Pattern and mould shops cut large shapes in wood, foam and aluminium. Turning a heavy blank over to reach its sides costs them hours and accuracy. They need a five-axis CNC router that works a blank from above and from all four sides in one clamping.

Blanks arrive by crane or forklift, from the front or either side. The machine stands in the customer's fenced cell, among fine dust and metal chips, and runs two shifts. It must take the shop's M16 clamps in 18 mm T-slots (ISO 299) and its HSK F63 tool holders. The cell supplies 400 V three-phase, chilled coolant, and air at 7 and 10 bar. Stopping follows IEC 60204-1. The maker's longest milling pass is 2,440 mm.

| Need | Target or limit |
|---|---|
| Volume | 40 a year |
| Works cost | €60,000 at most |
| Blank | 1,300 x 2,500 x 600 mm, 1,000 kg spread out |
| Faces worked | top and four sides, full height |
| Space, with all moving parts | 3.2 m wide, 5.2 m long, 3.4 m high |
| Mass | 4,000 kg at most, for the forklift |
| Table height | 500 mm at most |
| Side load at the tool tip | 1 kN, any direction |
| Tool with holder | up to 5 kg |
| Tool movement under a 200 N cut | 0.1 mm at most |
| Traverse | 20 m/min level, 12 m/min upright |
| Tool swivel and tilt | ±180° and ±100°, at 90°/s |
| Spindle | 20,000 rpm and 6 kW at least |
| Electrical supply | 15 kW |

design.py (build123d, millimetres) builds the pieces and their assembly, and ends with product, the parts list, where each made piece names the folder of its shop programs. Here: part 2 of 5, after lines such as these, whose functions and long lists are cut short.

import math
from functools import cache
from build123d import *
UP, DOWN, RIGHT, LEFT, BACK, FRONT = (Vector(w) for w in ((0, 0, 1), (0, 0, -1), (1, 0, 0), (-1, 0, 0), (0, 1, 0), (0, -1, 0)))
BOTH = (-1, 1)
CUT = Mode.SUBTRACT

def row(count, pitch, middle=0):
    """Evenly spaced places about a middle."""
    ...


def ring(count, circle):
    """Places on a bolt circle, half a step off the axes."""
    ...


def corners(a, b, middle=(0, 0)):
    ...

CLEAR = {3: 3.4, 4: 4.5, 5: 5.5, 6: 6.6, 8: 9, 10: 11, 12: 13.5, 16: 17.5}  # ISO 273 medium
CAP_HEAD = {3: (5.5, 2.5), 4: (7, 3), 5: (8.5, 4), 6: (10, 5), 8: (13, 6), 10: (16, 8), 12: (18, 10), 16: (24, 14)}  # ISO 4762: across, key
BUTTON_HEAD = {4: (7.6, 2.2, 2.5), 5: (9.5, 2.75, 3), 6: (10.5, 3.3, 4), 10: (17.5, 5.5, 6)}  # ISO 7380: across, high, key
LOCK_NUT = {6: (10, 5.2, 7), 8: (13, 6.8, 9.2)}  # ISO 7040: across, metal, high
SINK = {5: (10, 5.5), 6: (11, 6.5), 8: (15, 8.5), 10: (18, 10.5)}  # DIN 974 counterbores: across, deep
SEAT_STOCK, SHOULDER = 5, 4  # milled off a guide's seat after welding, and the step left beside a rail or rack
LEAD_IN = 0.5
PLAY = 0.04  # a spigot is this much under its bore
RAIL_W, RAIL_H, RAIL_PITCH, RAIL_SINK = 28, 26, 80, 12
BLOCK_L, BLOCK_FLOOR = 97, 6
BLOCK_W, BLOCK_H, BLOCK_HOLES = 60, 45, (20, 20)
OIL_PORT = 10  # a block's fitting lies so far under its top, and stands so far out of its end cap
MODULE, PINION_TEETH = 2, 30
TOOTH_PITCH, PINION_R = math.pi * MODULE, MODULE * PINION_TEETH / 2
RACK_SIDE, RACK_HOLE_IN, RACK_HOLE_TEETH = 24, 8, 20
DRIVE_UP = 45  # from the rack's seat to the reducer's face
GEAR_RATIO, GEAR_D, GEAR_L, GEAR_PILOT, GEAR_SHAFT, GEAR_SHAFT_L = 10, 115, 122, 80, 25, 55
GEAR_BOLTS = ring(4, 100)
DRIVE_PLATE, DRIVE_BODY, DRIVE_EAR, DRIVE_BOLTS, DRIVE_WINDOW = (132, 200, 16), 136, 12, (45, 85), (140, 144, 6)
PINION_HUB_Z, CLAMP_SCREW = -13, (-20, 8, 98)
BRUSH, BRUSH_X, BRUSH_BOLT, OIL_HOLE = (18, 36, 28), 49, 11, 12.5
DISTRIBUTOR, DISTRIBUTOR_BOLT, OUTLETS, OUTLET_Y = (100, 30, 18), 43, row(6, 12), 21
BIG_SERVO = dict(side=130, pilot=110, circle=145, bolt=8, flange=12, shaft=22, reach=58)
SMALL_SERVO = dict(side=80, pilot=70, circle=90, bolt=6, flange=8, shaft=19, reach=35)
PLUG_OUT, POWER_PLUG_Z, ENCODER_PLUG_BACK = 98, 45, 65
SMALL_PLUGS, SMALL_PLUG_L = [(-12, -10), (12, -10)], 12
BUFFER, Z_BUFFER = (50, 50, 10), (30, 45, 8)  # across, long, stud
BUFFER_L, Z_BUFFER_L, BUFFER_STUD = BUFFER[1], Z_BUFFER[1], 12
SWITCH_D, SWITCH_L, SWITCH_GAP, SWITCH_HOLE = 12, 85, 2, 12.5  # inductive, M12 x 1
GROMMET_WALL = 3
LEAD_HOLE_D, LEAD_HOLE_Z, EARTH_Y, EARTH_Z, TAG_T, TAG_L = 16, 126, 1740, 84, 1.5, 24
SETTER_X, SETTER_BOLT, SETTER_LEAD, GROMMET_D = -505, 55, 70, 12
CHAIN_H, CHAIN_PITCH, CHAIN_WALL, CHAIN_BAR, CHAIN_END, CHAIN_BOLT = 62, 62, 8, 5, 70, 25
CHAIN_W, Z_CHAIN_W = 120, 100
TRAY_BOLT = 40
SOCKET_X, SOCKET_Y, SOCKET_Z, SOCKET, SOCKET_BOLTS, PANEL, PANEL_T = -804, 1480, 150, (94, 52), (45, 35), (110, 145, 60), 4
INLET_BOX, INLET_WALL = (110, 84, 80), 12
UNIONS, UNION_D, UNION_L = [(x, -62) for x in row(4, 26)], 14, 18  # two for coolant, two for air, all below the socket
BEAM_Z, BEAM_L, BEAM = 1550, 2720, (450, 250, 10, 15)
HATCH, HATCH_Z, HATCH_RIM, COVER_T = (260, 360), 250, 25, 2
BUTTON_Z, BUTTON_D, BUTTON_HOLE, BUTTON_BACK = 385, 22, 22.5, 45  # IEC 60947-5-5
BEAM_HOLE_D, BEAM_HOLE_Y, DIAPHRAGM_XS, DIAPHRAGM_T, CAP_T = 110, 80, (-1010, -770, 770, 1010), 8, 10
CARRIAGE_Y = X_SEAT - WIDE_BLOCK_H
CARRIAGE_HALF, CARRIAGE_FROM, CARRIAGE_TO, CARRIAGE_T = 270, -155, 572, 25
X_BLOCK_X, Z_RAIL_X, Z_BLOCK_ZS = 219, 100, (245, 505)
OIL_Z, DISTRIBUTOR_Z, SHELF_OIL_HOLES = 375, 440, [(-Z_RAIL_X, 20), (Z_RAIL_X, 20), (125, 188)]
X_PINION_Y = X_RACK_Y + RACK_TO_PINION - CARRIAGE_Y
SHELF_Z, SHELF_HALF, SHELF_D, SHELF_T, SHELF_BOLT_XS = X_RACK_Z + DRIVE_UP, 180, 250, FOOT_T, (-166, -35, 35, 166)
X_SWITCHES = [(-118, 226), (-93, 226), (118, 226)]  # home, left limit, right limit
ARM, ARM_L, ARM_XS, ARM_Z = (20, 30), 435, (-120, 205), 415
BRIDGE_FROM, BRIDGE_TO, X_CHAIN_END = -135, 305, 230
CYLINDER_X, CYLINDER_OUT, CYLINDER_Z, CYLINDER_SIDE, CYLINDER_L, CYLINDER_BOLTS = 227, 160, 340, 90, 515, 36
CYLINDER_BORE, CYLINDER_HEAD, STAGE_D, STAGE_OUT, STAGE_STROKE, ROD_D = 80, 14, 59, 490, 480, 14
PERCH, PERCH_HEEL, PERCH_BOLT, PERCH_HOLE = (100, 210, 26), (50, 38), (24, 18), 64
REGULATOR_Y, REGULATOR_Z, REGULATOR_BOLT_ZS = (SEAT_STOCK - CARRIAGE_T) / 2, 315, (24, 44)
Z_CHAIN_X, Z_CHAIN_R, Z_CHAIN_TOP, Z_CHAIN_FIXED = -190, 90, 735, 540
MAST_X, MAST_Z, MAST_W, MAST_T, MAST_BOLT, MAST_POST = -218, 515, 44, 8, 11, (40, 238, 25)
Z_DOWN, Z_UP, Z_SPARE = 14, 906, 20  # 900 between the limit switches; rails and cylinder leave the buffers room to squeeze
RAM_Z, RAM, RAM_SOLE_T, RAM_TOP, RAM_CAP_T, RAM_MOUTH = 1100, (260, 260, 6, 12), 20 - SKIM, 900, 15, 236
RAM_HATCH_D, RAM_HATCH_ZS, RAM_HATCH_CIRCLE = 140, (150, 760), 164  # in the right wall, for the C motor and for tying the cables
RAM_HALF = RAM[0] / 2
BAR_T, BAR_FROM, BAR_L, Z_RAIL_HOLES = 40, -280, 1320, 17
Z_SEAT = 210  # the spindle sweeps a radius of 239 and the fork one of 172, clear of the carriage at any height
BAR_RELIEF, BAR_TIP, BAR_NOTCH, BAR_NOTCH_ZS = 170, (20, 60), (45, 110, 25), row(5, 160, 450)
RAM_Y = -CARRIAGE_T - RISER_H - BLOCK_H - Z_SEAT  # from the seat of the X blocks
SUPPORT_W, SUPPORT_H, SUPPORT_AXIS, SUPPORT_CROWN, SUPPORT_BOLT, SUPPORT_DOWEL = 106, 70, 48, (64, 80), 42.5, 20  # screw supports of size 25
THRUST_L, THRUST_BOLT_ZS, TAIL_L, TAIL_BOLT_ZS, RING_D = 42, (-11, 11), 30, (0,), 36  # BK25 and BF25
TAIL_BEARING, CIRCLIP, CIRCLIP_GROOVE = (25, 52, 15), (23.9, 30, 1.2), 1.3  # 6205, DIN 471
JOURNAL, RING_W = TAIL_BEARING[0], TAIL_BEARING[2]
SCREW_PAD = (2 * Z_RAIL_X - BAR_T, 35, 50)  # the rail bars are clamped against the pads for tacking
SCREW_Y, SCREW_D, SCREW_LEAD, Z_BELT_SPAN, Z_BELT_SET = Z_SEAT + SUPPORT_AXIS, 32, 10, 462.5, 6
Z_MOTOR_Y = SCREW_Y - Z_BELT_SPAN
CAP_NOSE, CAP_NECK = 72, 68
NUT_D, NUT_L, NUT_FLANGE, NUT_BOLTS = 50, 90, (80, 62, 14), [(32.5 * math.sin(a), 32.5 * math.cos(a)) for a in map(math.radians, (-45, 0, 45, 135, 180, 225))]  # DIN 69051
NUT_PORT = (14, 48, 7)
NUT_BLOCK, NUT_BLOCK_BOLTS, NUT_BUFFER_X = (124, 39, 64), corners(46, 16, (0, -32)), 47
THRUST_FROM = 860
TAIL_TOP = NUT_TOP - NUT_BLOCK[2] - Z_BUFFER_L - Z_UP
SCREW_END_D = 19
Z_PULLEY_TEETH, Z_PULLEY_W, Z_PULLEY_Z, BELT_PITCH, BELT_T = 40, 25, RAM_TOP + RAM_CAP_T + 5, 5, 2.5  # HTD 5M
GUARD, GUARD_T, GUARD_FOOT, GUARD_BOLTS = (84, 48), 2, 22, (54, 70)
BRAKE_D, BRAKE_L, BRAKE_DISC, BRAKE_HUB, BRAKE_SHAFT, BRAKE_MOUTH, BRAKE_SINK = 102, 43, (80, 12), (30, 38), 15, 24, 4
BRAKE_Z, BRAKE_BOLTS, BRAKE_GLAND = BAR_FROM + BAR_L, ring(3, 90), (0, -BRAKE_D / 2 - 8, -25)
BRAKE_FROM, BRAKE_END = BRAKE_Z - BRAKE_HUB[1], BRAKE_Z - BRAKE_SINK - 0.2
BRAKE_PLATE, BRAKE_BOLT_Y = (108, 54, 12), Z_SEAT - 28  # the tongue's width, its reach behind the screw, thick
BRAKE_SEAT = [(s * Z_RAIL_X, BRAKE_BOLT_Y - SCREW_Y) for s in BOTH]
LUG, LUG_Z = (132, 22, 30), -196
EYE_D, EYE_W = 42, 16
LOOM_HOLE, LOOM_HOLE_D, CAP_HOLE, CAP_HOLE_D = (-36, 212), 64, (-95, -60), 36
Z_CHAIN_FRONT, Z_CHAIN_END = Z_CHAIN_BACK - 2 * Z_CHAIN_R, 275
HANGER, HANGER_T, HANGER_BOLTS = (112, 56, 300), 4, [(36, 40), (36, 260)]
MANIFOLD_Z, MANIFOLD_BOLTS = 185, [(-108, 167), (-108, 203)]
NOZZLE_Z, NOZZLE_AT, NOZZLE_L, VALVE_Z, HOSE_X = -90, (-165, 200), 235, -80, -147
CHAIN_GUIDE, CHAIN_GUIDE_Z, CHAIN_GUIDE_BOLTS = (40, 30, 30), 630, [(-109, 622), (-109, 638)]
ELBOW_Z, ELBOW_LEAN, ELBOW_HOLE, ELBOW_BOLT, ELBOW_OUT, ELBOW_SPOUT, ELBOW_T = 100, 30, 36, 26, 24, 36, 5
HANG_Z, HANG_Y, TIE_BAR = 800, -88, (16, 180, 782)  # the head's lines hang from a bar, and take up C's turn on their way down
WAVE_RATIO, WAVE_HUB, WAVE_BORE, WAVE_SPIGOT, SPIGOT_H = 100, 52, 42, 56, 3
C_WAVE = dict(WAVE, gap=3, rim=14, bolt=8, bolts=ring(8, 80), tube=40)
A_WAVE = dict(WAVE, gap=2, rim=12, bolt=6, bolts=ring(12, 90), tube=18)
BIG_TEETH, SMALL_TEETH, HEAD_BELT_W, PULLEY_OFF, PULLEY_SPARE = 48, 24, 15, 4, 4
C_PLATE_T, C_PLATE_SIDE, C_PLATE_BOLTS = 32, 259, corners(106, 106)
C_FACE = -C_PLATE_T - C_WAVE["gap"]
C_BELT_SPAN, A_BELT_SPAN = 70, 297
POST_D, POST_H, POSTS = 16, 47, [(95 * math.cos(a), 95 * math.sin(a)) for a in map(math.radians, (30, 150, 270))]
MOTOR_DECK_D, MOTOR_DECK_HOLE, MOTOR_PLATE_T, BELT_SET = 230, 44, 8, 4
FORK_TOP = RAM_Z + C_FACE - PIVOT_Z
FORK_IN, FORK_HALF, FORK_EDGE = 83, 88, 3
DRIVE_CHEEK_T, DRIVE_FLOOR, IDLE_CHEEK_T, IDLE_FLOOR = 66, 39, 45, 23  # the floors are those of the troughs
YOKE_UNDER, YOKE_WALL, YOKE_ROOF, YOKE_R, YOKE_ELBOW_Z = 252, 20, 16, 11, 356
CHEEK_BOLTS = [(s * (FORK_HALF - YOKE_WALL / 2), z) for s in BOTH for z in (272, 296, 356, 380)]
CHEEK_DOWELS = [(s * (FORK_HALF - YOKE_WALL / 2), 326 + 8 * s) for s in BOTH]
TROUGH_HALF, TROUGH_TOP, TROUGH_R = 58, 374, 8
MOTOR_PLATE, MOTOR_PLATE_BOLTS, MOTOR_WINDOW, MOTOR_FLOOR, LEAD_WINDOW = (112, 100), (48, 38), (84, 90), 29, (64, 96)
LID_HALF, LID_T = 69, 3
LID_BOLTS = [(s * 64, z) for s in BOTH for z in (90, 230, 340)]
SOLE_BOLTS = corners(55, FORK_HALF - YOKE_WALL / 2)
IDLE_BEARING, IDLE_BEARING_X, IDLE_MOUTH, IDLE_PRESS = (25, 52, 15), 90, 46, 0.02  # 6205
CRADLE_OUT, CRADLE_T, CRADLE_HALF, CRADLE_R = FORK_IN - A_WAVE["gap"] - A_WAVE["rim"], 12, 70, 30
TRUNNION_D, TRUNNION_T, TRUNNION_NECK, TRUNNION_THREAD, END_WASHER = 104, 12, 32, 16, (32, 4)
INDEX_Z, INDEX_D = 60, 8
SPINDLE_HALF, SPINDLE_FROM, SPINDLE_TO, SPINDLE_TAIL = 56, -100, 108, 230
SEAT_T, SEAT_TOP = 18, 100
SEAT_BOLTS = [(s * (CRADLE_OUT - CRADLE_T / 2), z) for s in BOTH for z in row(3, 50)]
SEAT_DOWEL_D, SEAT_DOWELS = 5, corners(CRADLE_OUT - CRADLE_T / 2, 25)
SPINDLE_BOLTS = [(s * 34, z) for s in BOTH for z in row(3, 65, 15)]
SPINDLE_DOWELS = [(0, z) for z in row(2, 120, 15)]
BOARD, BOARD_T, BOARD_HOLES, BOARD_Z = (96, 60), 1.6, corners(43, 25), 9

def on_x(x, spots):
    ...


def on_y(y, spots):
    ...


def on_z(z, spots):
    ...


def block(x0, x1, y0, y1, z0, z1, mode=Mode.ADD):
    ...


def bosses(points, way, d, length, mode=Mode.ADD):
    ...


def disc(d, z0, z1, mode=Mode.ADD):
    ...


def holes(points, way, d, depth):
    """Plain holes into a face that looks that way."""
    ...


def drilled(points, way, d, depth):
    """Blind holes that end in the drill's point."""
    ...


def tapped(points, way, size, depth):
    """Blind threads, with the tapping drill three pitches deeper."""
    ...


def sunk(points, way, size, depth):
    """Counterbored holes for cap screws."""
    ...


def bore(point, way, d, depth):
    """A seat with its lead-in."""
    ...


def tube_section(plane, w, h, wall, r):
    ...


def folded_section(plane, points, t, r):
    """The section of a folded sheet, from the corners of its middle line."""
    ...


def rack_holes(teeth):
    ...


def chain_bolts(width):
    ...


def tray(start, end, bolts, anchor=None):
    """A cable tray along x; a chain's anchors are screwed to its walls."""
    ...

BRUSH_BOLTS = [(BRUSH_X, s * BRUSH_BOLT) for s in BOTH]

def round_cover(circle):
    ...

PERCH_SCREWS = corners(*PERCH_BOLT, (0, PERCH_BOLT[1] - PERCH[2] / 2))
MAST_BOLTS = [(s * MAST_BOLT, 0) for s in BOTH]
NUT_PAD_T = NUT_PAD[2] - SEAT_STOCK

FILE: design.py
def make_shelf(stock=0.0):
    """Stands in the carriage's groove, reaches back over the beam and carries the X drive; with stock on its edge, as it is cut."""
    with BuildPart() as plate:
        with BuildSketch() as outline:
            with Locations((0, -stock)):
                Rectangle(2 * SHELF_HALF, SHELF_D + stock, align=(Align.CENTER, Align.MIN))
            fillet(outline.vertices().group_by(Axis.Y)[-1], 12)
            with Locations((0, X_PINION_Y)):
                RectangleRounded(*DRIVE_WINDOW, rotation=90, mode=CUT)
        extrude(amount=SHELF_T)
        holes(on_z(0, corners(*DRIVE_BOLTS[::-1], (0, X_PINION_Y))), DOWN, 10, SHELF_T)
        holes(on_z(0, X_SWITCHES), DOWN, SWITCH_HOLE, SHELF_T)
        holes(on_z(0, SHELF_OIL_HOLES), DOWN, OIL_HOLE, SHELF_T)
        tapped([(x, 0, SHELF_T / 2) for x in SHELF_BOLT_XS], FRONT, 10, 24)
    return plate.part


BRIDGE_Y = BEAM_HOLE_Y - CARRIAGE_Y
BRIDGE_Z = ARM_Z + ARM[1] / 2
BRIDGE_SCREWS = [(x, s * TRAY_BOLT) for x in ARM_XS for s in BOTH]


def make_chain_arm():
    with BuildPart() as bar:
        with BuildSketch(Plane.XZ.offset(-SEAT_STOCK)):
            Rectangle(*ARM)
        extrude(amount=SEAT_STOCK - ARM_L)
        tapped([(0, BRIDGE_Y + s * TRAY_BOLT, ARM[1] / 2) for s in BOTH], UP, 6, 12)
    return bar.part


def make_chain_bridge():
    """Takes the X chain's moving end."""
    return tray(BRIDGE_FROM, BRIDGE_TO, BRIDGE_SCREWS + [(X_CHAIN_END + CHAIN_BOLT, y) for y in chain_bolts(CHAIN_W)])


def make_nut_block():
    """Holds the ball nut to the carriage; its origin is the middle of the nut's seat."""
    wide, front, high = NUT_BLOCK
    back = -CARRIAGE_T - NUT_PAD_T - RAM_Y - SCREW_Y
    with BuildPart() as body:
        with BuildSketch() as outline:
            with Locations((0, (back - front) / 2)):
                Rectangle(wide, back + front)
            fillet(outline.vertices().group_by(Axis.Y)[0], 6)
        extrude(amount=-high)
        bore((0, 0, 0), UP, NUT_D, high)
        tapped(on_z(0, NUT_BOLTS), UP, 8, 18)
        tapped(on_y(back, NUT_BLOCK_BOLTS), BACK, 10, 20)
        tapped([(s * NUT_BUFFER_X, 0, 0) for s in BOTH], UP, Z_BUFFER[2], 15)
        tapped([(s * NUT_BUFFER_X, 0, -high) for s in BOTH], DOWN, Z_BUFFER[2], 15)
    return body.part


def make_perch():
    """The balance cylinder stands on it, and its heel is screwed to the carriage; its origin is under the cylinder's middle."""
    wide, long, thick = PERCH
    heel, high = PERCH_HEEL
    with BuildPart() as body:
        with BuildSketch(Plane.XY.offset(-thick)):
            with Locations((0, CYLINDER_OUT - long / 2)):
                RectangleRounded(wide, long, 3)
        extrude(amount=thick + high)
        block(-wide, wide, -long, CYLINDER_OUT - heel, 0, high, CUT)
        disc(PERCH_HOLE, -thick, 0, CUT)
        sunk(on_z(-thick, corners(CYLINDER_BOLTS, CYLINDER_BOLTS)), DOWN, 8, thick)
        tapped(on_y(CYLINDER_OUT, PERCH_SCREWS), BACK, 10, 24)
    return body.part


def make_mast_post():
    """Its origin is the middle of its free end."""
    wide, long, high = MAST_POST
    with BuildPart() as bar:
        with BuildSketch(Plane.XZ):
            Rectangle(wide, high)
        extrude(amount=-long)
        tapped(on_y(0, MAST_BOLTS), FRONT, 6, 14)
        tapped(on_y(long, MAST_BOLTS), BACK, 6, 14)
    return bar.part


def make_chain_mast():
    """Holds the Z chain's fixed end; its origin is the middle of its post's end."""
    half, foot, middle, fixed = MAST_W / 2, -MAST_POST[2] / 2, Z_CHAIN_X - MAST_X, Z_CHAIN_FIXED - MAST_Z
    wide, step, top = middle + Z_CHAIN_W / 2, fixed - 10, fixed + CHAIN_END
    with BuildPart() as plate:
        with BuildSketch(Plane.XZ) as outline:
            Polygon((-half, foot), (half, foot), (half, step), (wide, step), (wide, top), (-half, top), align=None)
            fillet(outline.vertices(), 6)
        extrude(amount=MAST_T)
        holes(on_y(0, MAST_BOLTS), BACK, CLEAR[6], MAST_T)
        holes([(middle + x, 0, fixed + CHAIN_BOLT) for x in chain_bolts(Z_CHAIN_W)], BACK, 6, MAST_T)
    return plate.part


# ================================================================ ram
HANGER_Y = Z_CHAIN_FRONT + CHAIN_H / 2
HANGER_SCREWS = [(HANGER_Y + y, Z_CHAIN_END + z) for y, z in HANGER_BOLTS]
BAR_MID = BAR_FROM + BAR_L / 2
C_DOWELS = [(s * 118, -80) for s in BOTH]
NOZZLE_BOLTS = [(NOZZLE_AT[1] - 20, NOZZLE_Z + s * 12) for s in BOTH]
ELBOW_BOLTS = [(s * ELBOW_BOLT * math.cos(math.radians(ELBOW_LEAN)), s * ELBOW_BOLT * math.sin(math.radians(ELBOW_LEAN))) for s in BOTH]


def make_ram_tube():
    with BuildPart() as tube:
        extrude(tube_section(Plane.XY.offset(RAM_SOLE_T), *RAM), RAM_TOP - RAM_SOLE_T)
        holes(on_x(-RAM_HALF, [LOOM_HOLE]), LEFT, LOOM_HOLE_D, RAM[2])
        holes(on_x(-RAM_HALF, HANGER_SCREWS), LEFT, 6, RAM[2])
        holes(on_y(-RAM_HALF, MANIFOLD_BOLTS + CHAIN_GUIDE_BOLTS), FRONT, 6, RAM[2])
        holes([(0, -RAM_HALF, ELBOW_Z)], FRONT, ELBOW_HOLE, RAM[2])
        holes([(x, -RAM_HALF, ELBOW_Z + z) for x, z in ELBOW_BOLTS], FRONT, 5, RAM[2])
        for at in RAM_HATCH_ZS:
            holes([(RAM_HALF, 0, at)], RIGHT, RAM_HATCH_D, RAM[2])
            holes([(RAM_HALF, y, at + z) for y, z in ring(4, RAM_HATCH_CIRCLE)], RIGHT, 5, RAM[2])
    return tube.part


def make_ram_cover():
    return round_cover(RAM_HATCH_CIRCLE)


def make_tie_bar():
    """Stands out from the ram's left wall; the head's lines are laid over it and tied."""
    d, long, _ = TIE_BAR
    with BuildPart() as bar:
        with BuildSketch(Plane.YZ):
            Circle(d / 2)
        extrude(amount=long)
    return bar.part


def make_chain_guide():
    """Keeps the Z chain off the ram's edge; its origin is the middle of the ram's front, at its lower end."""
    wide, deep, high = CHAIN_GUIDE
    with BuildPart() as guide:
        with BuildSketch(Plane.XZ):
            with Locations((Z_CHAIN_X + Z_CHAIN_W / 2 + 1, CHAIN_GUIDE_Z)):
                Rectangle(wide, high, align=(Align.MIN, Align.CENTER))
        extrude(amount=deep)
        holes(on_y(0, CHAIN_GUIDE_BOLTS), BACK, CLEAR[6], deep)
    return guide.part


def make_ram_sole():
    with BuildPart() as plate:
        with BuildSketch():
            RectangleRounded(RAM[0], RAM[1], RAM[3])
            Circle(RAM_MOUTH / 2, mode=CUT)
        extrude(amount=RAM_SOLE_T)
        holes(on_z(0, C_PLATE_BOLTS), DOWN, 10, RAM_SOLE_T)
        holes(on_z(0, C_DOWELS), DOWN, 8, RAM_SOLE_T)
    return plate.part


def make_ram_cap():
    """Closes the ram, and carries the Z motor in front. The motor slides in its slots to tighten the belt."""
    with BuildPart() as plate:
        with BuildSketch():
            RectangleRounded(RAM[0], RAM[1], RAM[3])
            RectangleRounded(2 * CAP_NECK, CAP_NOSE - Z_MOTOR_Y, 10, align=(Align.CENTER, Align.MAX))
            with Locations((0, Z_MOTOR_Y)):
                SlotCenterToCenter(Z_BELT_SET, BIG_SERVO["pilot"] + 0.5, rotation=90, mode=CUT)
                with Locations(*ring(4, BIG_SERVO["circle"])):
                    SlotCenterToCenter(Z_BELT_SET, CLEAR[8], rotation=90, mode=CUT)
        extrude(amount=RAM_CAP_T)
        holes(on_z(0, [CAP_HOLE]), DOWN, CAP_HOLE_D, RAM_CAP_T)
        holes(on_z(0, corners(*GUARD_BOLTS)), DOWN, 5, RAM_CAP_T)
    return plate.part


def bar_blank(top):
    """A rail bar as it is cut from plate: notched for lightness between its welds, and set back where the fork turns."""
    tip, taper = BAR_TIP
    end = BAR_FROM + BAR_L
    with BuildPart() as bar:
        with BuildSketch(Plane.YZ):
            Polygon((top, BAR_FROM), (top, end), (BAR_RELIEF, end), (RAM_HALF, RAM_TOP + RAM_CAP_T), (RAM_HALF, 0), (BAR_RELIEF, C_FACE),
                    (BAR_RELIEF, BAR_FROM + taper), (Z_SEAT - tip, BAR_FROM), align=None)
            with Locations(*[(RAM_HALF, z) for z in BAR_NOTCH_ZS]):
                RectangleRounded(2 * BAR_NOTCH[0], *BAR_NOTCH[1:], mode=CUT)
        extrude(amount=BAR_T / 2, both=True)
    return bar.part


def rail_bar(side):
    """The seat of a Z rail, on the ram's back. The left one has the shoulder."""
    with BuildPart() as bar:
        add(bar_blank(Z_SEAT + SHOULDER))
        block(-BAR_T, RAIL_W / 2 if side < 0 else BAR_T, Z_SEAT, Z_SEAT + SHOULDER, BAR_FROM, BAR_FROM + BAR_L, CUT)
        tapped([(0, Z_SEAT, z) for z in row(Z_RAIL_HOLES, RAIL_PITCH, BAR_MID)], BACK, 8, 14)
        tapped([(0, BRAKE_BOLT_Y, BRAKE_Z)], UP, 8, 14)
        if side < 0:
            tapped(on_x(-BAR_T / 2, NOZZLE_BOLTS), LEFT, 5, 10)
    return bar.part


def make_left_rail_bar():
    return rail_bar(-1)


def make_right_rail_bar():
    return rail_bar(1)


LUG_X = Z_RAIL_X + BAR_T / 2


def make_rod_lug():
    """Takes the eye of the balance cylinder."""
    long, thick, high = LUG
    with BuildPart() as lug:
        with BuildSketch(Plane.YZ):
            Rectangle(thick, high)
        extrude(amount=long)
        holes([(CYLINDER_X - LUG_X, -thick / 2, 0)], FRONT, 12, thick)
    return lug.part


SUPPORT_DOWELS = [(s * SUPPORT_DOWEL, 0) for s in BOTH]


def support_bolts(zs):
    return [(s * SUPPORT_BOLT, z) for s in BOTH for z in zs]


def screw_pad(zs):
    """Ties the rail bars and carries a support of the screw. Its seat and dowel holes are cut in one clamping with the rails' seats."""
    wide, stock, high = SCREW_PAD
    with BuildPart() as pad:
        with BuildSketch(Plane.XZ):
            Rectangle(wide, high)
        extrude(amount=stock - SEAT_STOCK)
        holes(on_y(0, support_bolts(zs)), BACK, 10, stock)
        holes(on_y(0, SUPPORT_DOWELS), BACK, 8, stock)
    return pad.part


def make_thrust_pad():
    return screw_pad(THRUST_BOLT_ZS)


def make_tail_pad():
    return screw_pad(TAIL_BOLT_ZS)


GUARD_FROM, GUARD_TO = Z_MOTOR_Y - 46, SCREW_Y + 39


def make_belt_guard():
    wide, high = GUARD
    x, t = wide / 2 - GUARD_T / 2, GUARD_T
    hat = [(-wide / 2 - GUARD_FOOT, t / 2), (-x, t / 2), (-x, high - t / 2), (x, high - t / 2), (x, t / 2), (wide / 2 + GUARD_FOOT, t / 2)]
    with BuildPart() as guard:
        extrude(folded_section(Plane.XZ.offset(-GUARD_FROM), hat, t, t), GUARD_TO - GUARD_FROM, dir=BACK)
        for s in BOTH:  # the feet and their bends stay clear of the motor's screws and the rail bars
            for y0, y1 in ((GUARD_FROM, -GUARD_BOLTS[1] - 30), (GUARD_BOLTS[1] + 30, GUARD_TO)):
                block(s * (wide / 2 - t), s * (wide / 2 + GUARD_FOOT), y0, y1, 0, 3 * t, CUT)
        flap = [(GUARD_FROM, high - t / 2), (GUARD_FROM - 2.5 * t, high - t / 2), (GUARD_FROM - 2.5 * t, 2 * t)]
        extrude(folded_section(Plane.YZ, flap, t, t), wide / 2 - 3 * t, both=True)
        holes(on_z(0, corners(*GUARD_BOLTS)), DOWN, CLEAR[5], t)
        holes([(0, SCREW_Y, high)], UP, BRAKE_MOUTH, t)  # the screw goes on to its brake
    return guard.part


def make_brake_plate():
    """Lies on the rail bars' tops. Its tongue carries the screw's brake and passes between the carriage's risers; its origin is on the screw's axis."""
    wide, reach, thick = BRAKE_PLATE
    near, far = BRAKE_BOLT_Y - SCREW_Y - 10, Z_SEAT - SCREW_Y - 2
    with BuildPart() as plate:
        with BuildSketch():
            with Locations((0, near)):
                Rectangle(2 * LUG_X, far - near, align=(Align.CENTER, Align.MIN))
                Rectangle(wide, reach - near, align=(Align.CENTER, Align.MIN))
        extrude(amount=thick)
        holes(on_z(0, BRAKE_BOLTS), DOWN, 5, thick)
        holes(on_z(0, BRAKE_SEAT), DOWN, CLEAR[8], thick)
        holes([(0, 0, 0)], DOWN, BRAKE_MOUTH, thick)  # the hub's screw is reached here
    return plate.part


def make_chain_hanger():
    """Takes the Z chain's moving end; its origin is its lower corner on the ram's wall."""
    wide, foot, high = HANGER
    t = HANGER_T
    with BuildPart() as hanger:
        extrude(folded_section(Plane.XY, [(-wide, t / 2), (-t / 2, t / 2), (-t / 2, foot)], t, 5), high, dir=UP)
        holes(on_x(0, HANGER_BOLTS), RIGHT, CLEAR[6], t)
        holes([(Z_CHAIN_X + RAM_HALF + x, 0, CHAIN_BOLT) for x in chain_bolts(Z_CHAIN_W)], FRONT, CLEAR[6], t)
    return hanger.part


# ================================================================ head
def make_c_plate():
    """Holds the C reducer under the ram."""
    with BuildPart() as plate:
        with BuildSketch():
            RectangleRounded(C_PLATE_SIDE, C_PLATE_SIDE, RAM[3])
        extrude(amount=-C_PLATE_T)
        holes([(0, 0, -C_PLATE_T)], DOWN, C_WAVE["flange"] + 1, C_WAVE["rim"])
        bore((0, 0, C_WAVE["rim"] - C_PLATE_T), DOWN, C_WAVE["body"], C_PLATE_T)
        holes(on_z(0, ring(8, C_WAVE["circle"]) + POSTS), UP, 6, C_PLATE_T - C_WAVE["rim"])
        holes(on_z(0, POSTS), UP, 6, C_PLATE_T)
        holes(on_z(0, C_DOWELS), UP, 8, C_PLATE_T)
        sunk(on_z(-C_PLATE_T, C_PLATE_BOLTS), DOWN, 10, C_PLATE_T)
    return plate.part


def make_post():
    with BuildPart() as post:
        with BuildSketch(Plane.XZ) as half:
            Polygon((CLEAR[6] / 2, 0), (POST_D / 2, 0), (POST_D / 2, POST_H), (CLEAR[6] / 2, POST_H), align=None)
            chamfer(half.vertices().group_by(Axis.X)[-1], LEAD_IN)
        revolve(axis=Axis.Z)
    return post.part


def motor_seat(x, y):
    bore((x, y, MOTOR_PLATE_T), UP, SMALL_SERVO["pilot"], MOTOR_PLATE_T)
    holes([(x + u, y + v, 0) for u, v in ring(4, SMALL_SERVO["circle"])], DOWN, SMALL_SERVO["bolt"], MOTOR_PLATE_T)


def make_motor_deck():
    """Carries the C motor, and slides on its posts to tighten the belt."""
    with BuildPart() as plate:
        with BuildSketch():
            Circle(MOTOR_DECK_D / 2)
            Circle(MOTOR_DECK_HOLE / 2, mode=CUT)
            with Locations(*POSTS):
                SlotCenterToCenter(BELT_SET, CLEAR[6], rotation=90, mode=CUT)
        extrude(amount=MOTOR_PLATE_T)
        motor_seat(0, C_BELT_SPAN)
    return plate.part


def make_motor_plate():
    """Carries the A motor, and slides in the cheek to tighten the belt."""
    with BuildPart() as plate:
        with BuildSketch():
            RectangleRounded(*MOTOR_PLATE, 6)
            with Locations(*corners(*MOTOR_PLATE_BOLTS)):
                SlotCenterToCenter(BELT_SET, CLEAR[5], rotation=90, mode=CUT)
        extrude(amount=MOTOR_PLATE_T)
        motor_seat(0, 0)
    return plate.part


def yoke_channel():
    """The room for the A motor, open below."""
    with BuildSketch(Plane.YZ) as channel_section:
        with Locations((0, -YOKE_ROOF)):
            RectangleRounded(2 * (FORK_HALF - YOKE_WALL), FORK_TOP - YOKE_UNDER, YOKE_R, align=(Align.CENTER, Align.MAX))
    return channel_section.sketch


def make_yoke():
    """Joins the cheeks under the C reducer and houses the A motor; its origin is the middle of its top."""
    high = FORK_TOP - YOKE_UNDER
    with BuildPart() as body:
        with BuildSketch(Plane.YZ):
            Rectangle(2 * FORK_HALF, high, align=(Align.CENTER, Align.MAX))
        extrude(amount=FORK_IN, both=True)
        extrude(yoke_channel(), FORK_IN, both=True, mode=CUT)
        holes([(0, 0, 0)], UP, WAVE_BORE, YOKE_ROOF)
        bore((0, 0, 0), UP, WAVE_SPIGOT, SPIGOT_H + 1)
        holes(on_z(0, C_WAVE["bolts"]), UP, CLEAR[8], YOKE_ROOF)
        holes([(0, -FORK_HALF, YOKE_ELBOW_Z - FORK_TOP)], FRONT, ELBOW_HOLE, YOKE_WALL + YOKE_R)
        tapped([(x, -FORK_HALF, YOKE_ELBOW_Z - FORK_TOP + z) for x, z in ELBOW_BOLTS], FRONT, 5, 10)
        for way in (LEFT, RIGHT):
            tapped([(way.X * FORK_IN, y, z - FORK_TOP) for y, z in CHEEK_BOLTS], way, 6, 16)
            drilled([(way.X * FORK_IN, way.X * y, z - FORK_TOP) for y, z in CHEEK_DOWELS], way, 8, 14)
        tapped(on_z(-high, SOLE_BOLTS), DOWN, 4, 10)
    return body.part


def make_yoke_sole():
    with BuildPart() as cover:
        with BuildSketch():
            RectangleRounded(2 * FORK_IN - 2, 2 * FORK_HALF, 3)
        extrude(amount=-COVER_T)
        holes(on_z(0, SOLE_BOLTS), UP, CLEAR[4], COVER_T)
    return cover.part


IDLE_SEAT = FORK_IN + IDLE_FLOOR - IDLE_BEARING_X


def tongue(half, top, r):
    """An outline that is round about the pivot and runs up to top."""
    with BuildSketch() as outline:
        Circle(half)
        Rectangle(2 * half, top, align=(Align.CENTER, Align.MIN))
        if r:
            fillet(outline.vertices().group_by(Axis.Y)[-1], r)
    return outline.sketch


def cheek(thick, floor):
    """A cheek of the fork, lying on its inner face, with the pivot at the origin."""
    with BuildPart() as body:
        extrude(tongue(FORK_HALF, FORK_TOP, 0), thick)
        chamfer(body.edges().group_by(Axis.Z)[-1], FORK_EDGE)
        extrude(tongue(TROUGH_HALF, TROUGH_TOP, TROUGH_R).moved(Pos(0, 0, thick)), floor - thick, mode=CUT)
        sunk(on_z(thick, CHEEK_BOLTS), UP, 6, thick)
        tapped(on_z(thick, LID_BOLTS), UP, 4, 10)
    return body.part


def motor_recess():
    with BuildSketch() as recess:
        with Locations((0, A_BELT_SPAN)):
            RectangleRounded(2 * TROUGH_HALF, 2 * (TROUGH_TOP - A_BELT_SPAN), TROUGH_R)
    return recess.sketch


def make_drive_cheek():
    with BuildPart() as body:
        add(cheek(DRIVE_CHEEK_T, DRIVE_FLOOR))
        extrude(Pos(0, 0, DRIVE_FLOOR) * motor_recess(), MOTOR_FLOOR - DRIVE_FLOOR, mode=CUT)
        with BuildSketch():
            with Locations((0, A_BELT_SPAN)):
                RectangleRounded(*MOTOR_WINDOW, TROUGH_R)
        extrude(amount=DRIVE_FLOOR, mode=CUT)
        holes(on_z(0, corners(*MOTOR_PLATE_BOLTS, (0, A_BELT_SPAN))), DOWN, 5, DRIVE_FLOOR)
        bore((0, 0, 0), DOWN, A_WAVE["body"], DRIVE_FLOOR + 1)
        tapped(on_z(0, ring(8, A_WAVE["circle"])), DOWN, 6, 14)
        drilled(on_z(0, CHEEK_DOWELS), DOWN, 8, 16)
    return body.part


LEAD_WINDOW_Z = TROUGH_TOP - 4 - LEAD_WINDOW[1] / 2


def make_idle_cheek():
    with BuildPart() as body:
        add(cheek(IDLE_CHEEK_T, IDLE_FLOOR))
        with BuildSketch():  # the A motor's leads turn here
            with Locations((0, LEAD_WINDOW_Z)):
                RectangleRounded(*LEAD_WINDOW, TROUGH_R)
        extrude(amount=IDLE_FLOOR, mode=CUT)
        holes([(0, 0, 0)], DOWN, IDLE_MOUTH, IDLE_FLOOR)
        bore((0, 0, IDLE_FLOOR), UP, IDLE_BEARING[1] - IDLE_PRESS, IDLE_SEAT)
        holes([(0, INDEX_Z, 0)], DOWN, 16, IDLE_FLOOR)
        holes(on_z(0, CHEEK_DOWELS), DOWN, 8, IDLE_CHEEK_T)
    return body.part


def make_drive_lid():
    with BuildPart() as lid:
        extrude(tongue(LID_HALF, TROUGH_TOP + LID_HALF - TROUGH_HALF, 12), LID_T)
        holes(on_z(0, LID_BOLTS), DOWN, CLEAR[4], LID_T)
    return lid.part


def make_idle_lid():
    with BuildPart() as lid:
        add(make_drive_lid())
        holes([(0, INDEX_Z, 0)], DOWN, 20, LID_T)
    return lid.part


def make_cradle_side():
    """Lies on its outer face, with the pivot at the origin and the spindle's seat toward +x."""
    with BuildPart() as plate:
        with BuildSketch() as outline:
            Rectangle(2 * SPINDLE_HALF, 2 * CRADLE_HALF)
            fillet(outline.vertices().group_by(Axis.X)[0], CRADLE_R)
        extrude(amount=CRADLE_T)
        bore((0, 0, 0), DOWN, WAVE_SPIGOT, CRADLE_T)
        sunk(on_z(CRADLE_T, A_WAVE["bolts"]), UP, 6, CRADLE_T)
        holes([(0, s * INDEX_Z, 0) for s in BOTH], DOWN, INDEX_D, CRADLE_T)
        tapped([(SPINDLE_HALF, z, CRADLE_T / 2) for x, z in SEAT_BOLTS if x > 0], RIGHT, 6, 14)
        drilled([(SPINDLE_HALF, z, CRADLE_T / 2) for x, z in SEAT_DOWELS if x > 0], RIGHT, SEAT_DOWEL_D, 11)
    return plate.part


def make_spindle_seat():
    with BuildPart() as plate:
        with BuildSketch(Plane.XZ):
            with Locations((0, (SEAT_TOP - CRADLE_HALF) / 2)):
                RectangleRounded(2 * CRADLE_OUT, SEAT_TOP + CRADLE_HALF, 6)
        extrude(amount=-SEAT_T)
        holes(on_y(SEAT_T, SEAT_BOLTS), BACK, CLEAR[6], SEAT_T)
        sunk(on_y(SEAT_T, SPINDLE_BOLTS), BACK, 8, SEAT_T)
        holes(on_y(SEAT_T, SPINDLE_DOWELS), BACK, 8, SEAT_T)
        holes(on_y(SEAT_T, SEAT_DOWELS), BACK, SEAT_DOWEL_D, SEAT_T)
    return plate.part


JOURNAL_FROM = IDLE_BEARING_X - CRADLE_OUT
JOURNAL_TO = JOURNAL_FROM + IDLE_BEARING[2] - 0.2


def make_trunnion():
    """Has the same face as the A reducer's output."""
    spigot, flange, neck, journal = (WAVE_SPIGOT - PLAY) / 2, TRUNNION_D / 2, TRUNNION_NECK / 2, IDLE_BEARING[0] / 2
    with BuildPart() as pin:
        with BuildSketch(Plane.XZ) as half:
            Polygon((0, -SPIGOT_H), (spigot, -SPIGOT_H), (spigot, 0), (flange, 0), (flange, TRUNNION_T), (neck, TRUNNION_T),
                    (neck, JOURNAL_FROM), (journal, JOURNAL_FROM), (journal, JOURNAL_TO), (0, JOURNAL_TO), align=None)
            chamfer([v for v in half.vertices() if (round(v.X, 2), round(v.Y, 2)) in
                     ((round(spigot, 2), -SPIGOT_H), (flange, 0), (flange, TRUNNION_T), (journal, round(JOURNAL_TO, 2)))], LEAD_IN)
        revolve(axis=Axis.Z)
        holes(on_z(0, A_WAVE["bolts"]), DOWN, 6, TRUNNION_T)
        tapped([(0, 0, JOURNAL_TO)], UP, 8, TRUNNION_THREAD)
    return pin.part


def make_end_washer():
    d, thick = END_WASHER
    with BuildPart() as washer:
        with BuildSketch(Plane.XZ) as half:
            Polygon((CLEAR[8] / 2, 0), (d / 2, 0), (d / 2, thick), (CLEAR[8] / 2, thick), align=None)
            chamfer(half.vertices().group_by(Axis.X)[-1], LEAD_IN)
        revolve(axis=Axis.Z)
    return washer.part


def make_switch_board():
    with BuildPart() as board:
        with BuildSketch():
            Rectangle(*BOARD)
        extrude(amount=BOARD_T)
        holes(on_z(0, BOARD_HOLES), DOWN, 3.2, BOARD_T)
    return board.part


# ================================================================ bought parts
def hexagon(across, z0, z1, mode=Mode.ADD):
    with BuildSketch(Plane.XY.offset(z0)) as section:
        RegularPolygon(across / 2, 6, major_radius=False)
    extrude(section.sketch, z1 - z0, mode=mode)


@cache
def cap_screw(size, length):
    across, key = CAP_HEAD[size]
    with BuildPart() as screw:
        disc(size, -length, 0)
        disc(across, 0, size)
        hexagon(key, 0.45 * size, size, CUT)
    return screw.part


@cache
def button_screw(size, length):
    across, high, key = BUTTON_HEAD[size]
    with BuildPart() as screw:
        with BuildSketch(Plane.XZ):
            Polygon((0, -length), (size / 2, -length), (size / 2, 0), (across / 2, 0), (across / 2, 0.2 * high), (0.4 * across, 0.6 * high), (0.22 * across, high), (0, high), align=None)
        revolve(axis=Axis.Z)
        hexagon(key, 0.4 * high, high, CUT)
    return screw.part


@cache
def set_screw(size, length):
    with BuildPart() as screw:
        disc(size, -length, 0)
        hexagon(size / 2, -0.4 * length, 0, CUT)
    return screw.part


@cache
def nut(size, across, high):
    with BuildPart() as body:
        hexagon(across, 0, high)
        disc(size, 0, high, CUT)
    return body.part


@cache
def lock_nut(size):
    across, metal, high = LOCK_NUT[size]
    with BuildPart() as body:
        hexagon(across, 0, metal)
        disc(0.9 * across, metal, high)
        disc(size, 0, high, CUT)
    return body.part


@cache
def sleeve(inside, outside, high):
    """A washer, a bearing's ring or, with no inside, a dowel."""
    with BuildPart() as body:
        disc(outside, 0, high)
        if inside:
            disc(inside, 0, high, CUT)
    return body.part


def inner_ring(d, outside, wide):
    return sleeve(d, round(d + 0.32 * (outside - d), 1), wide)


def outer_ring(d, outside, wide):
    return sleeve(round(d + 0.32 * (outside - d), 1) + 0.1, outside, wide)


def rail_section(grow=0.0):
    half = [(RAIL_W / 2, 0), (RAIL_W / 2, 8), (RAIL_W / 2 - 4, 12), (RAIL_W / 2 - 4, 16), (RAIL_W / 2, 20), (RAIL_W / 2, RAIL_H - 2), (RAIL_W / 2 - 2, RAIL_H)]
    half = [(x + grow, z + grow * (z > 22)) for x, z in half]
    with BuildSketch(Plane.XZ) as section:
        Polygon(*half, *[(-x, z) for x, z in reversed(half)], align=None)
    return section.sketch


def make_rail(length, count):
    with BuildPart() as rail:
        extrude(rail_section(), length / 2, both=True)
        spots = [(0, y, RAIL_H) for y in row(count, RAIL_PITCH)]
        holes(spots, UP, CLEAR[8], RAIL_H)
        holes(spots, UP, 14, RAIL_SINK)
    return rail.part


def make_guide_block(wide, high, spots, size):
    with BuildPart() as slider:
        block(-BLOCK_W / 2 + 1, BLOCK_W / 2 - 1, -BLOCK_L / 2, BLOCK_L / 2, BLOCK_FLOOR, high - 1)  # end caps with their wipers
        block(-BLOCK_W / 2, BLOCK_W / 2, -35, 35, BLOCK_FLOOR, high)
        block(-wide / 2, wide / 2, -35, 35, high - 16, high)
        extrude(rail_section(0.05), BLOCK_L, both=True, mode=CUT)
        bosses([(0, BLOCK_L / 2, high - OIL_PORT)], BACK, 8, OIL_PORT)
        holes(on_z(high, corners(*spots)), UP, size, 14)
    return slider.part


FLANK, BACKLASH = math.radians(20), 0.08


def make_rack(teeth):
    """Its teeth point to +x; its origin is the middle of the back's lower edge."""
    pitch_line = RACK_SIDE - MODULE
    tip, root = (TOOTH_PITCH / 4 - BACKLASH + k * MODULE * math.tan(FLANK) for k in (-1, 1.25))
    low, half = pitch_line - 1.25 * MODULE, teeth * TOOTH_PITCH / 2
    tooth = [(low, -root), (RACK_SIDE, -tip), (RACK_SIDE, tip), (low, root)]
    with BuildPart() as rack:
        block(0, low - 1, -half, half, 0, RACK_SIDE)
        sunk([(RACK_HOLE_IN, y, RACK_SIDE) for y in rack_holes(teeth)], UP, 6, RACK_SIDE)
        comb = [(low - 1, -half), (low, -half), *[(x, at + y) for at in row(teeth, TOOTH_PITCH) for x, y in tooth], (low, half), (low - 1, half)]
        extrude(Face(Wire.make_polygon(comb)), RACK_SIDE, dir=UP)
    return rack.part


KEYS = {15: (5, 2), 19: (6, 2.5), 22: (6, 2.5), 25: (8, 3), 52: (10, 3)}  # DIN 6885: wide, standing out


def key(shaft, z0, z1, mode=Mode.ADD):
    wide, out = KEYS[shaft]
    block(shaft / 2 - 2, shaft / 2 + out, -wide / 2, wide / 2, z0, z1, mode)


def make_pinion():
    base = PINION_R * math.cos(FLANK)

    def flank(r, side, middle):
        slope = math.acos(min(base / r, 1))
        half = (TOOTH_PITCH / 4 - BACKLASH) / PINION_R + math.tan(FLANK) - FLANK - math.tan(slope) + slope
        return r * math.cos(middle + side * half), r * math.sin(middle + side * half)

    radii = [PINION_R + k * MODULE for k in (-1.25, -0.9, -0.45, 0, 0.5, 1)]
    outline = [flank(r, side, math.tau * k / PINION_TEETH) for k in range(PINION_TEETH) for side in BOTH for r in radii[::-side]]
    with BuildPart() as pinion:
        with BuildSketch(Plane.XY.offset(-DRIVE_UP - 1)):
            add(Face(Wire.make_polygon(outline)))
        extrude(amount=RACK_SIDE + 2)
        disc(46, -DRIVE_UP, -6)
        disc(GEAR_SHAFT, -GEAR_SHAFT_L, 0, CUT)
        key(GEAR_SHAFT, -GEAR_SHAFT_L, 0, CUT)
        holes([(23, 0, PINION_HUB_Z)], RIGHT, 6, 9)
    return pinion.part


def make_gear_case():
    """A planetary reducer; its origin is the middle of its mounting face."""
    side = BIG_SERVO["side"]
    with BuildPart() as case:
        disc(GEAR_PILOT - PLAY, -4, 0)
        disc(GEAR_D, 0, 75)
        with BuildSketch(Plane.XY.offset(75)):
            RectangleRounded(side, side, 12)
        extrude(amount=GEAR_L - 75)
        for d, z0, z1 in ((35.1, -4, 10), (70.1, 9.9, 40.1), (54.1, 40, 60.1), (44.1, 60, 85), (66, 84, GEAR_L), (BIG_SERVO["pilot"], GEAR_L - 7, GEAR_L)):
            disc(d, z0, z1, CUT)
        holes([CLAMP_SCREW], FRONT, 12, side)  # the key reaches the hub's screw here
        holes(on_z(0, GEAR_BOLTS), DOWN, 10, 18)
        holes(on_z(GEAR_L, ring(4, BIG_SERVO["circle"])), UP, 8, 18)
    return case.part


def make_gear_output():
    with BuildPart() as shaft:
        disc(GEAR_SHAFT, -GEAR_SHAFT_L, -6)
        disc(35, -6, 10)
        disc(70, 10, 40)
        key(GEAR_SHAFT, -DRIVE_UP - 4, -8)
    return shaft.part


def make_gear_input():
    """Its slit hub clamps the servo's shaft."""
    with BuildPart() as hub:
        disc(54, 40.5, 60)
        disc(44, 60, GEAR_L - 10)
        disc(64, 86, GEAR_L - 10)
        block(-32, 0, -1, 1, 70, GEAR_L, CUT)
        holes([CLAMP_SCREW], FRONT, SINK[6][0], 30)
        holes([CLAMP_SCREW], BACK, CLEAR[6], CLAMP_SCREW[1])
        holes([CLAMP_SCREW], BACK, 6, 40)
        disc(BIG_SERVO["shaft"], GEAR_L - BIG_SERVO["reach"], GEAR_L, CUT)
        key(BIG_SERVO["shaft"], GEAR_L - BIG_SERVO["reach"], GEAR_L, CUT)
    return hub.part

def make_stator(size, length):
    """A servo's case; its origin is the middle of its flange's face, and the shaft points down."""
    side, bolt = size["side"], size["bolt"]
    spots = ring(4, size["circle"])
    with BuildPart() as case:
        with BuildSketch():
            RectangleRounded(side, side, side / 10)
        extrude(amount=size["flange"])
        with BuildSketch(Plane.XY.offset(size["flange"])):
            RectangleRounded(side, side, side / 10)
            with Locations(*[(x * 1.25, y * 1.25) for x, y in spots]):
                RectangleRounded(abs(spots[0][0]) / 2 + 2.2 * bolt, abs(spots[0][0]) / 2 + 2.2 * bolt, bolt, mode=CUT)
        extrude(amount=length - size["flange"])
        disc(size["pilot"] - PLAY, -side // 22, 0)
        holes(on_z(0, spots), DOWN, CLEAR[bolt], size["flange"])
        disc(size["shaft"] + 0.1, -10, 20, CUT)
        disc(side / 2 + 0.1, 19.9, length - 49.9, CUT)
        if size is BIG_SERVO:  # power and encoder plugs
            bosses([(0, side / 2, POWER_PLUG_Z)], BACK, 32, PLUG_OUT - side / 2)
            bosses([(0, side / 2, length - ENCODER_PLUG_BACK)], BACK, 24, PLUG_OUT - side / 2)
        else:
            bosses(on_z(length, SMALL_PLUGS), UP, 14, SMALL_PLUG_L)
    return case.part


def make_rotor(size, length):
    with BuildPart() as rotor:
        disc(size["shaft"], -size["reach"], 20)
        disc(size["side"] / 2, 20, length - 50)
        key(size["shaft"], 2 - size["reach"], -11)
    return rotor.part


def pulley_r(teeth):
    return teeth * BELT_PITCH / math.tau


def make_pulley(teeth, belt, shaft, flanges=True):
    """Drawn at its pitch circle."""
    wide, r = belt + PULLEY_SPARE, pulley_r(teeth)
    with BuildPart() as pulley:
        disc(2 * r, 0, wide)
        if flanges:
            bosses([(0, 0, 0), (0, 0, wide - 1)], UP, 2 * r + 7, 1)
        disc(shaft, 0, wide, CUT)
        key(shaft, 0, wide, CUT)
        holes([(r, 0, wide / 2)], RIGHT, 5, r - shaft / 2)
    return pulley.part


def make_belt(teeth, other, span, wide):
    """Round a pulley at the origin and another along +y."""
    a, b = pulley_r(teeth), pulley_r(other)
    lean = math.asin((a - b) / span)
    with BuildPart() as belt:
        with BuildSketch(Plane.XY.offset(PULLEY_SPARE / 2)):
            for grow, mode in ((BELT_T, Mode.ADD), (0, CUT)):
                p, q = (Vector((r + grow) * math.cos(lean), y + (r + grow) * math.sin(lean)) for r, y in ((a, 0), (b, span)))
                with BuildLine():
                    Line(p, q)
                    ThreePointArc(q, (0, span + b + grow), (-q.X, q.Y))
                    Line((-q.X, q.Y), (-p.X, p.Y))
                    ThreePointArc((-p.X, p.Y), (0, -a - grow), p)
                make_face(mode=mode)
        extrude(amount=wide)
    return belt.part


def wave_deep(size):
    return size["gap"] + size["rim"] + 4


def make_wave_case(size):
    """A hollow strain-wave reducer with its crossed-roller bearing and seals; its origin is the middle of the output's face."""
    deep = wave_deep(size)
    with BuildPart() as case:
        disc(size["flange"], size["gap"], size["gap"] + size["rim"])
        disc(size["body"] - PLAY, size["gap"], size["length"])
        for d, z0, z1 in ((size["output"] + 0.1, 0, deep), (size["output"] + 4.1, deep - 6.1, deep + 0.1), (80.1, deep, deep + 10.1), (WAVE_HUB + 0.1, deep, size["length"])):
            disc(d, z0, z1, CUT)
        sunk(on_z(size["gap"], ring(8, size["circle"])), DOWN, 6, size["rim"])
    return case.part


def make_wave_output(size):
    deep, end = wave_deep(size), size["length"] + size["tube"]
    with BuildPart() as flange:
        disc(WAVE_SPIGOT - PLAY, -SPIGOT_H, 0)
        disc(size["output"], 0, deep)
        disc(size["output"] + 4, deep - 6, deep)
        disc(WAVE_BORE - 2, deep, end)  # keeps the cables off the fast hub
        disc(WAVE_BORE - 5, -SPIGOT_H, end, CUT)
        holes(on_z(0, size["bolts"]), DOWN, size["bolt"], deep - 4)
    return flange.part


def make_wave_input(size):
    deep, end = wave_deep(size), size["length"] + PULLEY_OFF + HEAD_BELT_W + PULLEY_SPARE + 1
    with BuildPart() as hub:
        disc(80, deep + 0.5, deep + 10)
        disc(WAVE_HUB, deep + 10, end)
        key(WAVE_HUB, size["length"] + 2, end - 1)
        disc(WAVE_BORE, 0, end, CUT)
    return hub.part


LOCKNUT = (JOURNAL, 38, 12)


def make_support(long, zs, collar):
    """A support of the screw; its origin is the middle of its foot."""
    crown, high = SUPPORT_CROWN
    with BuildPart() as body:
        block(-SUPPORT_W / 2, SUPPORT_W / 2, 0, SUPPORT_H, -long / 2, long / 2)
        block(-crown / 2, crown / 2, 0, high, -long / 2, long / 2)
        holes([(0, SUPPORT_AXIS, long / 2)], UP, RING_D + 0.1 if collar else TAIL_BEARING[1], long)
        if collar:
            holes([(0, SUPPORT_AXIS, RING_W + 0.05)], UP, RING_D + 8.1, 2 * RING_W + 0.1)
        sunk(on_y(SUPPORT_H, support_bolts(zs)), BACK, 10, SUPPORT_H)
        holes(on_y(0, SUPPORT_DOWELS), FRONT, 8, 12)
    return body.part


def make_thrust_ring():
    with BuildPart() as rings:
        disc(RING_D, 0, THRUST_L)
        disc(RING_D + 8, THRUST_L / 2 - RING_W, THRUST_L / 2 + RING_W)
        disc(JOURNAL, 0, THRUST_L, CUT)
    return rings.part


TAIL_RING_Z = TAIL_TOP - (TAIL_L + RING_W) / 2


def make_ball_screw():
    """Its origin is the shoulder under the thrust bearings."""
    foot, top = TAIL_RING_Z - THRUST_FROM, Z_PULLEY_Z - THRUST_FROM
    with BuildPart() as screw:
        disc(JOURNAL, foot, top)
        disc(CIRCLIP[0], foot - CIRCLIP_GROOVE, foot)
        disc(JOURNAL, foot - 5, foot - CIRCLIP_GROOVE)
        disc(SCREW_D, foot + RING_W, 0)
        disc(SCREW_END_D, top, BRAKE_FROM - THRUST_FROM)
        disc(BRAKE_SHAFT, BRAKE_FROM - THRUST_FROM, BRAKE_END - THRUST_FROM)
        key(BRAKE_SHAFT, BRAKE_FROM + 2 - THRUST_FROM, BRAKE_END - 2 - THRUST_FROM)
        tapped([(0, 0, BRAKE_END - THRUST_FROM)], UP, 6, 16)
        key(SCREW_END_D, top + 2, top + Z_PULLEY_W + 2)
    return screw.part


def make_ball_nut():
    across, flats, thick = NUT_FLANGE
    with BuildPart() as body:
        with BuildSketch():
            Circle(across / 2)
            Rectangle(flats, across, mode=Mode.INTERSECT)
        extrude(amount=thick)
        disc(NUT_D - PLAY, thick - NUT_L, 0)
        bosses([NUT_PORT], FRONT, 8, 14)  # oil fitting
        disc(SCREW_D + 0.06, -NUT_L, thick, CUT)
        holes(on_z(0, NUT_BOLTS), DOWN, CLEAR[8], thick)
    return body.part


def make_brake_case():
    """The magnet and springs of the screw's brake; its origin is on the plate that it hangs from."""
    with BuildPart() as case:
        disc(BRAKE_D, -BRAKE_L, 0)
        bosses([(0, 3 - BRAKE_D / 2, BRAKE_GLAND[2])], FRONT, 10, 11)
        disc(BRAKE_DISC[0] + 0.2, -BRAKE_DISC[1] - 0.1, 0, CUT)
        disc(BRAKE_HUB[0] + 0.2, -BRAKE_L, 0, CUT)
        holes(on_z(0, BRAKE_BOLTS), UP, CLEAR[5], BRAKE_L)
    return case.part


def make_brake_hub():
    """The brake's friction disc on its hub."""
    across, long = BRAKE_HUB
    with BuildPart() as hub:
        disc(across, -long, -0.1)
        disc(BRAKE_DISC[0], -BRAKE_DISC[1], -0.1)
        disc(BRAKE_SHAFT, -long, 0, CUT)
        key(BRAKE_SHAFT, -long, 0, CUT)
        disc(BRAKE_MOUTH, -BRAKE_SINK, 0, CUT)
    return hub.part


def make_brake_plug():
    """Keeps dust out of the brake."""
    with BuildPart() as plug_body:
        disc(BRAKE_MOUTH + 6, 0, 2)
        disc(BRAKE_MOUTH, -5, 0)
    return plug_body.part


def make_buffer(d, long, stud):
    with BuildPart() as buffer:
        disc(d, 0, long)
        fillet(buffer.edges().sort_by(Axis.Z)[-1], 3)
        disc(stud, -BUFFER_STUD, 0)
    return buffer.part


def make_stop_button():
    """Its origin is on the panel's front."""
    with BuildPart() as button:
        disc(40, 20, 32)
        fillet(button.edges().sort_by(Axis.Z)[-1], 6)
        disc(28, 0, 20)
        disc(60, 0, 1)
        disc(BUTTON_D, -14, 0)
        disc(BUTTON_D - 2, -BUTTON_BACK, 0)
    return button.part


def make_switch():
    with BuildPart() as body:
        disc(SWITCH_D, 0, SWITCH_L)
    return body.part


def make_levelling_foot():
    with BuildPart() as foot:
        with BuildSketch(Plane.XZ):
            Polygon((0, 0), (40, 0), (40, 6), (16, 16), (16, 26), (10, 26), (10, 120), (0, 120), align=None)
        revolve(axis=Axis.Z)
        hexagon(14, 120, 132)
    return foot.part


def make_tool_setter():
    with BuildPart() as setter:
        with BuildSketch():
            RectangleRounded(2 * SETTER_BOLT + 30, 50, 8)
        extrude(amount=14)
        with BuildSketch():
            RectangleRounded(84, 46, 8)
        extrude(amount=40)
        disc(30, 40, 54)
        holes([(s * SETTER_BOLT, 0, 0) for s in BOTH], DOWN, CLEAR[6], 14)
    return setter.part


SOCKET_BACK = 14


def make_socket():
    with BuildPart() as socket:
        with BuildSketch(Plane.XZ):
            RectangleRounded(2 * SOCKET_BOLTS[0] + 14, 2 * SOCKET_BOLTS[1] + 12, 5)
        extrude(amount=4)
        with BuildSketch(Plane.XZ.offset(-SOCKET_BACK)):
            RectangleRounded(*SOCKET, 3)
        extrude(amount=SOCKET_BACK + 28)
        with Locations(*[(x, -28, 0) for x in row(6, 16)]):  # keyed modules
            Box(13, 24, SOCKET[1] - 12, mode=CUT)
        holes(on_y(0, corners(*SOCKET_BOLTS)), BACK, CLEAR[4], 4)
    return socket.part


def make_inlet_box():
    """Shuts the socket's terminals in; its back wall is a frame of rubber inserts that seal and grip each cable. Its origin is the socket's."""
    wide, high, deep = INLET_BOX
    starts = [(d, run[0][1] - SOCKET_AT.position) for (d, _), run in cable_runs()]
    with BuildPart() as box:
        with BuildSketch(Plane.XZ.offset(-PANEL_T)):
            RectangleRounded(wide, high, 5)
        extrude(amount=-deep)
        with BuildSketch(Plane.XZ.offset(-PANEL_T)):
            RectangleRounded(SOCKET[0] + 8, SOCKET[1] + 8, 3)
        extrude(amount=INLET_WALL - deep, mode=CUT)
        holes(on_y(PANEL_T, corners(*SOCKET_BOLTS)), FRONT, 4, 12)
        for d, start in starts:
            if abs(start.Y - SOCKET_BACK) < 0.01:
                holes([(start.X, PANEL_T + deep, start.Z)], BACK, d, INLET_WALL)
    return box.part


def make_union():
    """A push-in bulkhead union; its origin is on the panel's front."""
    with BuildPart() as union:
        hexagon(17, 0, 12)
        disc(UNION_D, -UNION_L, 0)
        disc(6, -UNION_L, 12, CUT)
    return union.part


def opening(hole, grow, z):
    """A round hole (across) or a window (wide, high, corner), grown all round."""
    with BuildSketch(Plane.XY.offset(z)) as outline:
        if len(hole) == 1:
            Circle(hole[0] / 2 + grow)
        else:
            RectangleRounded(hole[0] + 2 * grow, hole[1] + 2 * grow, hole[2] + grow)
    return outline.sketch


def make_grommet(hole, t):
    """Its origin is under its flange; its lip springs out behind the wall."""
    with BuildPart() as grommet:
        extrude(opening(hole, 2.5, 0), 2)
        extrude(opening(hole, 0, 0), -t)
        extrude(opening(hole, 0.5, -t), -2)
        chamfer(grommet.edges().group_by(Axis.Z)[0], 1)
        extrude(opening(hole, -GROMMET_WALL, 2), -t - 4, mode=CUT)
    return grommet.part


def make_earth_lug():
    with BuildPart() as lug:
        disc(12, 0, TAG_T)
        block(-4, 4, -TAG_L, 0, 0, TAG_T)
        bosses([(0, -TAG_L, 4.5)], BACK, 8, TAG_L / 2)
        disc(6.4, 0, TAG_T, CUT)
    return lug.part


def make_lubricator():
    with BuildPart() as dome:
        disc(100, 0, 46)
        fillet(dome.edges().sort_by(Axis.Z)[-1], 36)
        disc(10, -12, 0)
    return dome.part


def make_distributor():
    """Meters the oil to each point; any port may be the inlet, and spare ones are plugged."""
    long, wide, high = DISTRIBUTOR
    with BuildPart() as body:
        block(-long / 2, long / 2, -wide / 2, wide / 2, 0, high)
        bosses([(x, -OUTLET_Y, high / 2) for x in OUTLETS], BACK, 8, 2 * OUTLET_Y)
        holes([(s * DISTRIBUTOR_BOLT, 0, 0) for s in BOTH], DOWN, CLEAR[5], high)
    return body.part


BRUSH_PORT = (BRUSH_X, -BRUSH[1] / 2, -DRIVE_PLATE[2] - BRUSH[2] / 2)


def make_brush():
    """Oils a pinion, which carries the oil along its rack; the bristles are drawn to the teeth's tips."""
    deep, wide, high = BRUSH
    top = -DRIVE_PLATE[2]
    with BuildPart() as brush:
        block(BRUSH_X - deep / 2, BRUSH_X + deep / 2, -wide / 2, wide / 2, top - high, top)
        block(PINION_R + MODULE + 0.05, BRUSH_X, -6, 6, top - high, top - 6)
        holes(on_z(top, BRUSH_BOLTS), UP, CLEAR[4], high)
    return brush.part


def cylinder_section():
    with BuildSketch() as section:
        RectangleRounded(CYLINDER_SIDE, CYLINDER_SIDE, 12)
    return section.sketch


CYLINDER_PORT = (0, CYLINDER_SIDE / 2 + 13, CYLINDER_HEAD)


def make_cylinder_head():
    with BuildPart() as head:
        extrude(cylinder_section(), CYLINDER_HEAD)
        block(-7, 7, CYLINDER_SIDE / 2, CYLINDER_PORT[1] + 7, 3, CYLINDER_PORT[2])  # elbow
        disc(STAGE_D + 0.1, 0, CYLINDER_HEAD, CUT)
        holes(on_z(0, corners(CYLINDER_BOLTS, CYLINDER_BOLTS)), DOWN, CLEAR[8], CYLINDER_HEAD)
    return head.part


def make_cylinder_barrel():
    with BuildPart() as barrel:
        extrude(cylinder_section(), CYLINDER_L - CYLINDER_HEAD)
        with PolarLocations(CYLINDER_SIDE / 2, 4):  # sensor grooves
            Box(7, 5, 2 * CYLINDER_L, mode=CUT)
        disc(CYLINDER_BORE, 0, STAGE_STROKE + 13, CUT)
        holes(on_z(0, corners(CYLINDER_BOLTS, CYLINDER_BOLTS)), DOWN, 8, 22)
    return barrel.part


def make_cylinder_stage():
    with BuildPart() as stage:
        disc(STAGE_D, -STAGE_OUT, CYLINDER_HEAD)
        disc(CYLINDER_BORE - 0.1, CYLINDER_HEAD, CYLINDER_HEAD + 12)
        disc(STAGE_D - 4, 12 - STAGE_OUT, CYLINDER_HEAD, CUT)
        disc(ROD_D + 0.1, -STAGE_OUT, 0, CUT)
    return stage.part


EYE_SHANK = 50
ROD_FROM = RAM_Z + LUG_Z + EYE_SHANK - BEAM_Z - CYLINDER_Z


def make_cylinder_rod():
    top = CYLINDER_HEAD + STAGE_STROKE - Z_UP - Z_SPARE - ROD_FROM
    with BuildPart() as rod:
        disc(12, -18, 0)
        disc(ROD_D, 0, top)
        disc(STAGE_D - 4.1, top - 10, top)
    return rod.part


def make_rod_eye():
    with BuildPart() as eye:
        bosses([(0, EYE_W / 2, 0)], FRONT, EYE_D, EYE_W)
        block(-8, 8, -6, 6, 0, 26)
        disc(20, 24, EYE_SHANK)
        holes([(0, EYE_W / 2, 0)], BACK, 12.05, EYE_W)
        holes([(0, 0, EYE_SHANK)], UP, 12, 22)
    return eye.part


PRESSURE_SWITCH = (40, 50, 0)


def make_regulator():
    with BuildPart() as body:
        block(0, 3, -11, 11, -14, REGULATOR_BOLT_ZS[1] + 8)
        block(3, 10, -11, 11, -14, 14)
        block(10, 96, -20, 20, -14, 14)
        bosses([(56, 0, -14)], DOWN, 38, 30)  # knob
        bosses([(56, -20, 0)], FRONT, 40, 16)  # gauge
        bosses([PRESSURE_SWITCH], FRONT, 22, 30)
        holes([(3, 0, z) for z in REGULATOR_BOLT_ZS], RIGHT, CLEAR[5], 3)
    return body.part


MANIFOLD_Y, MANIFOLD_TOP = -150, MANIFOLD_Z + 30
OUTLET, OUTLET_WAY, OUTLET_L = (-102, MANIFOLD_Y - 4, MANIFOLD_Z + 4), Vector(1, 0, -0.35).normalized(), 20
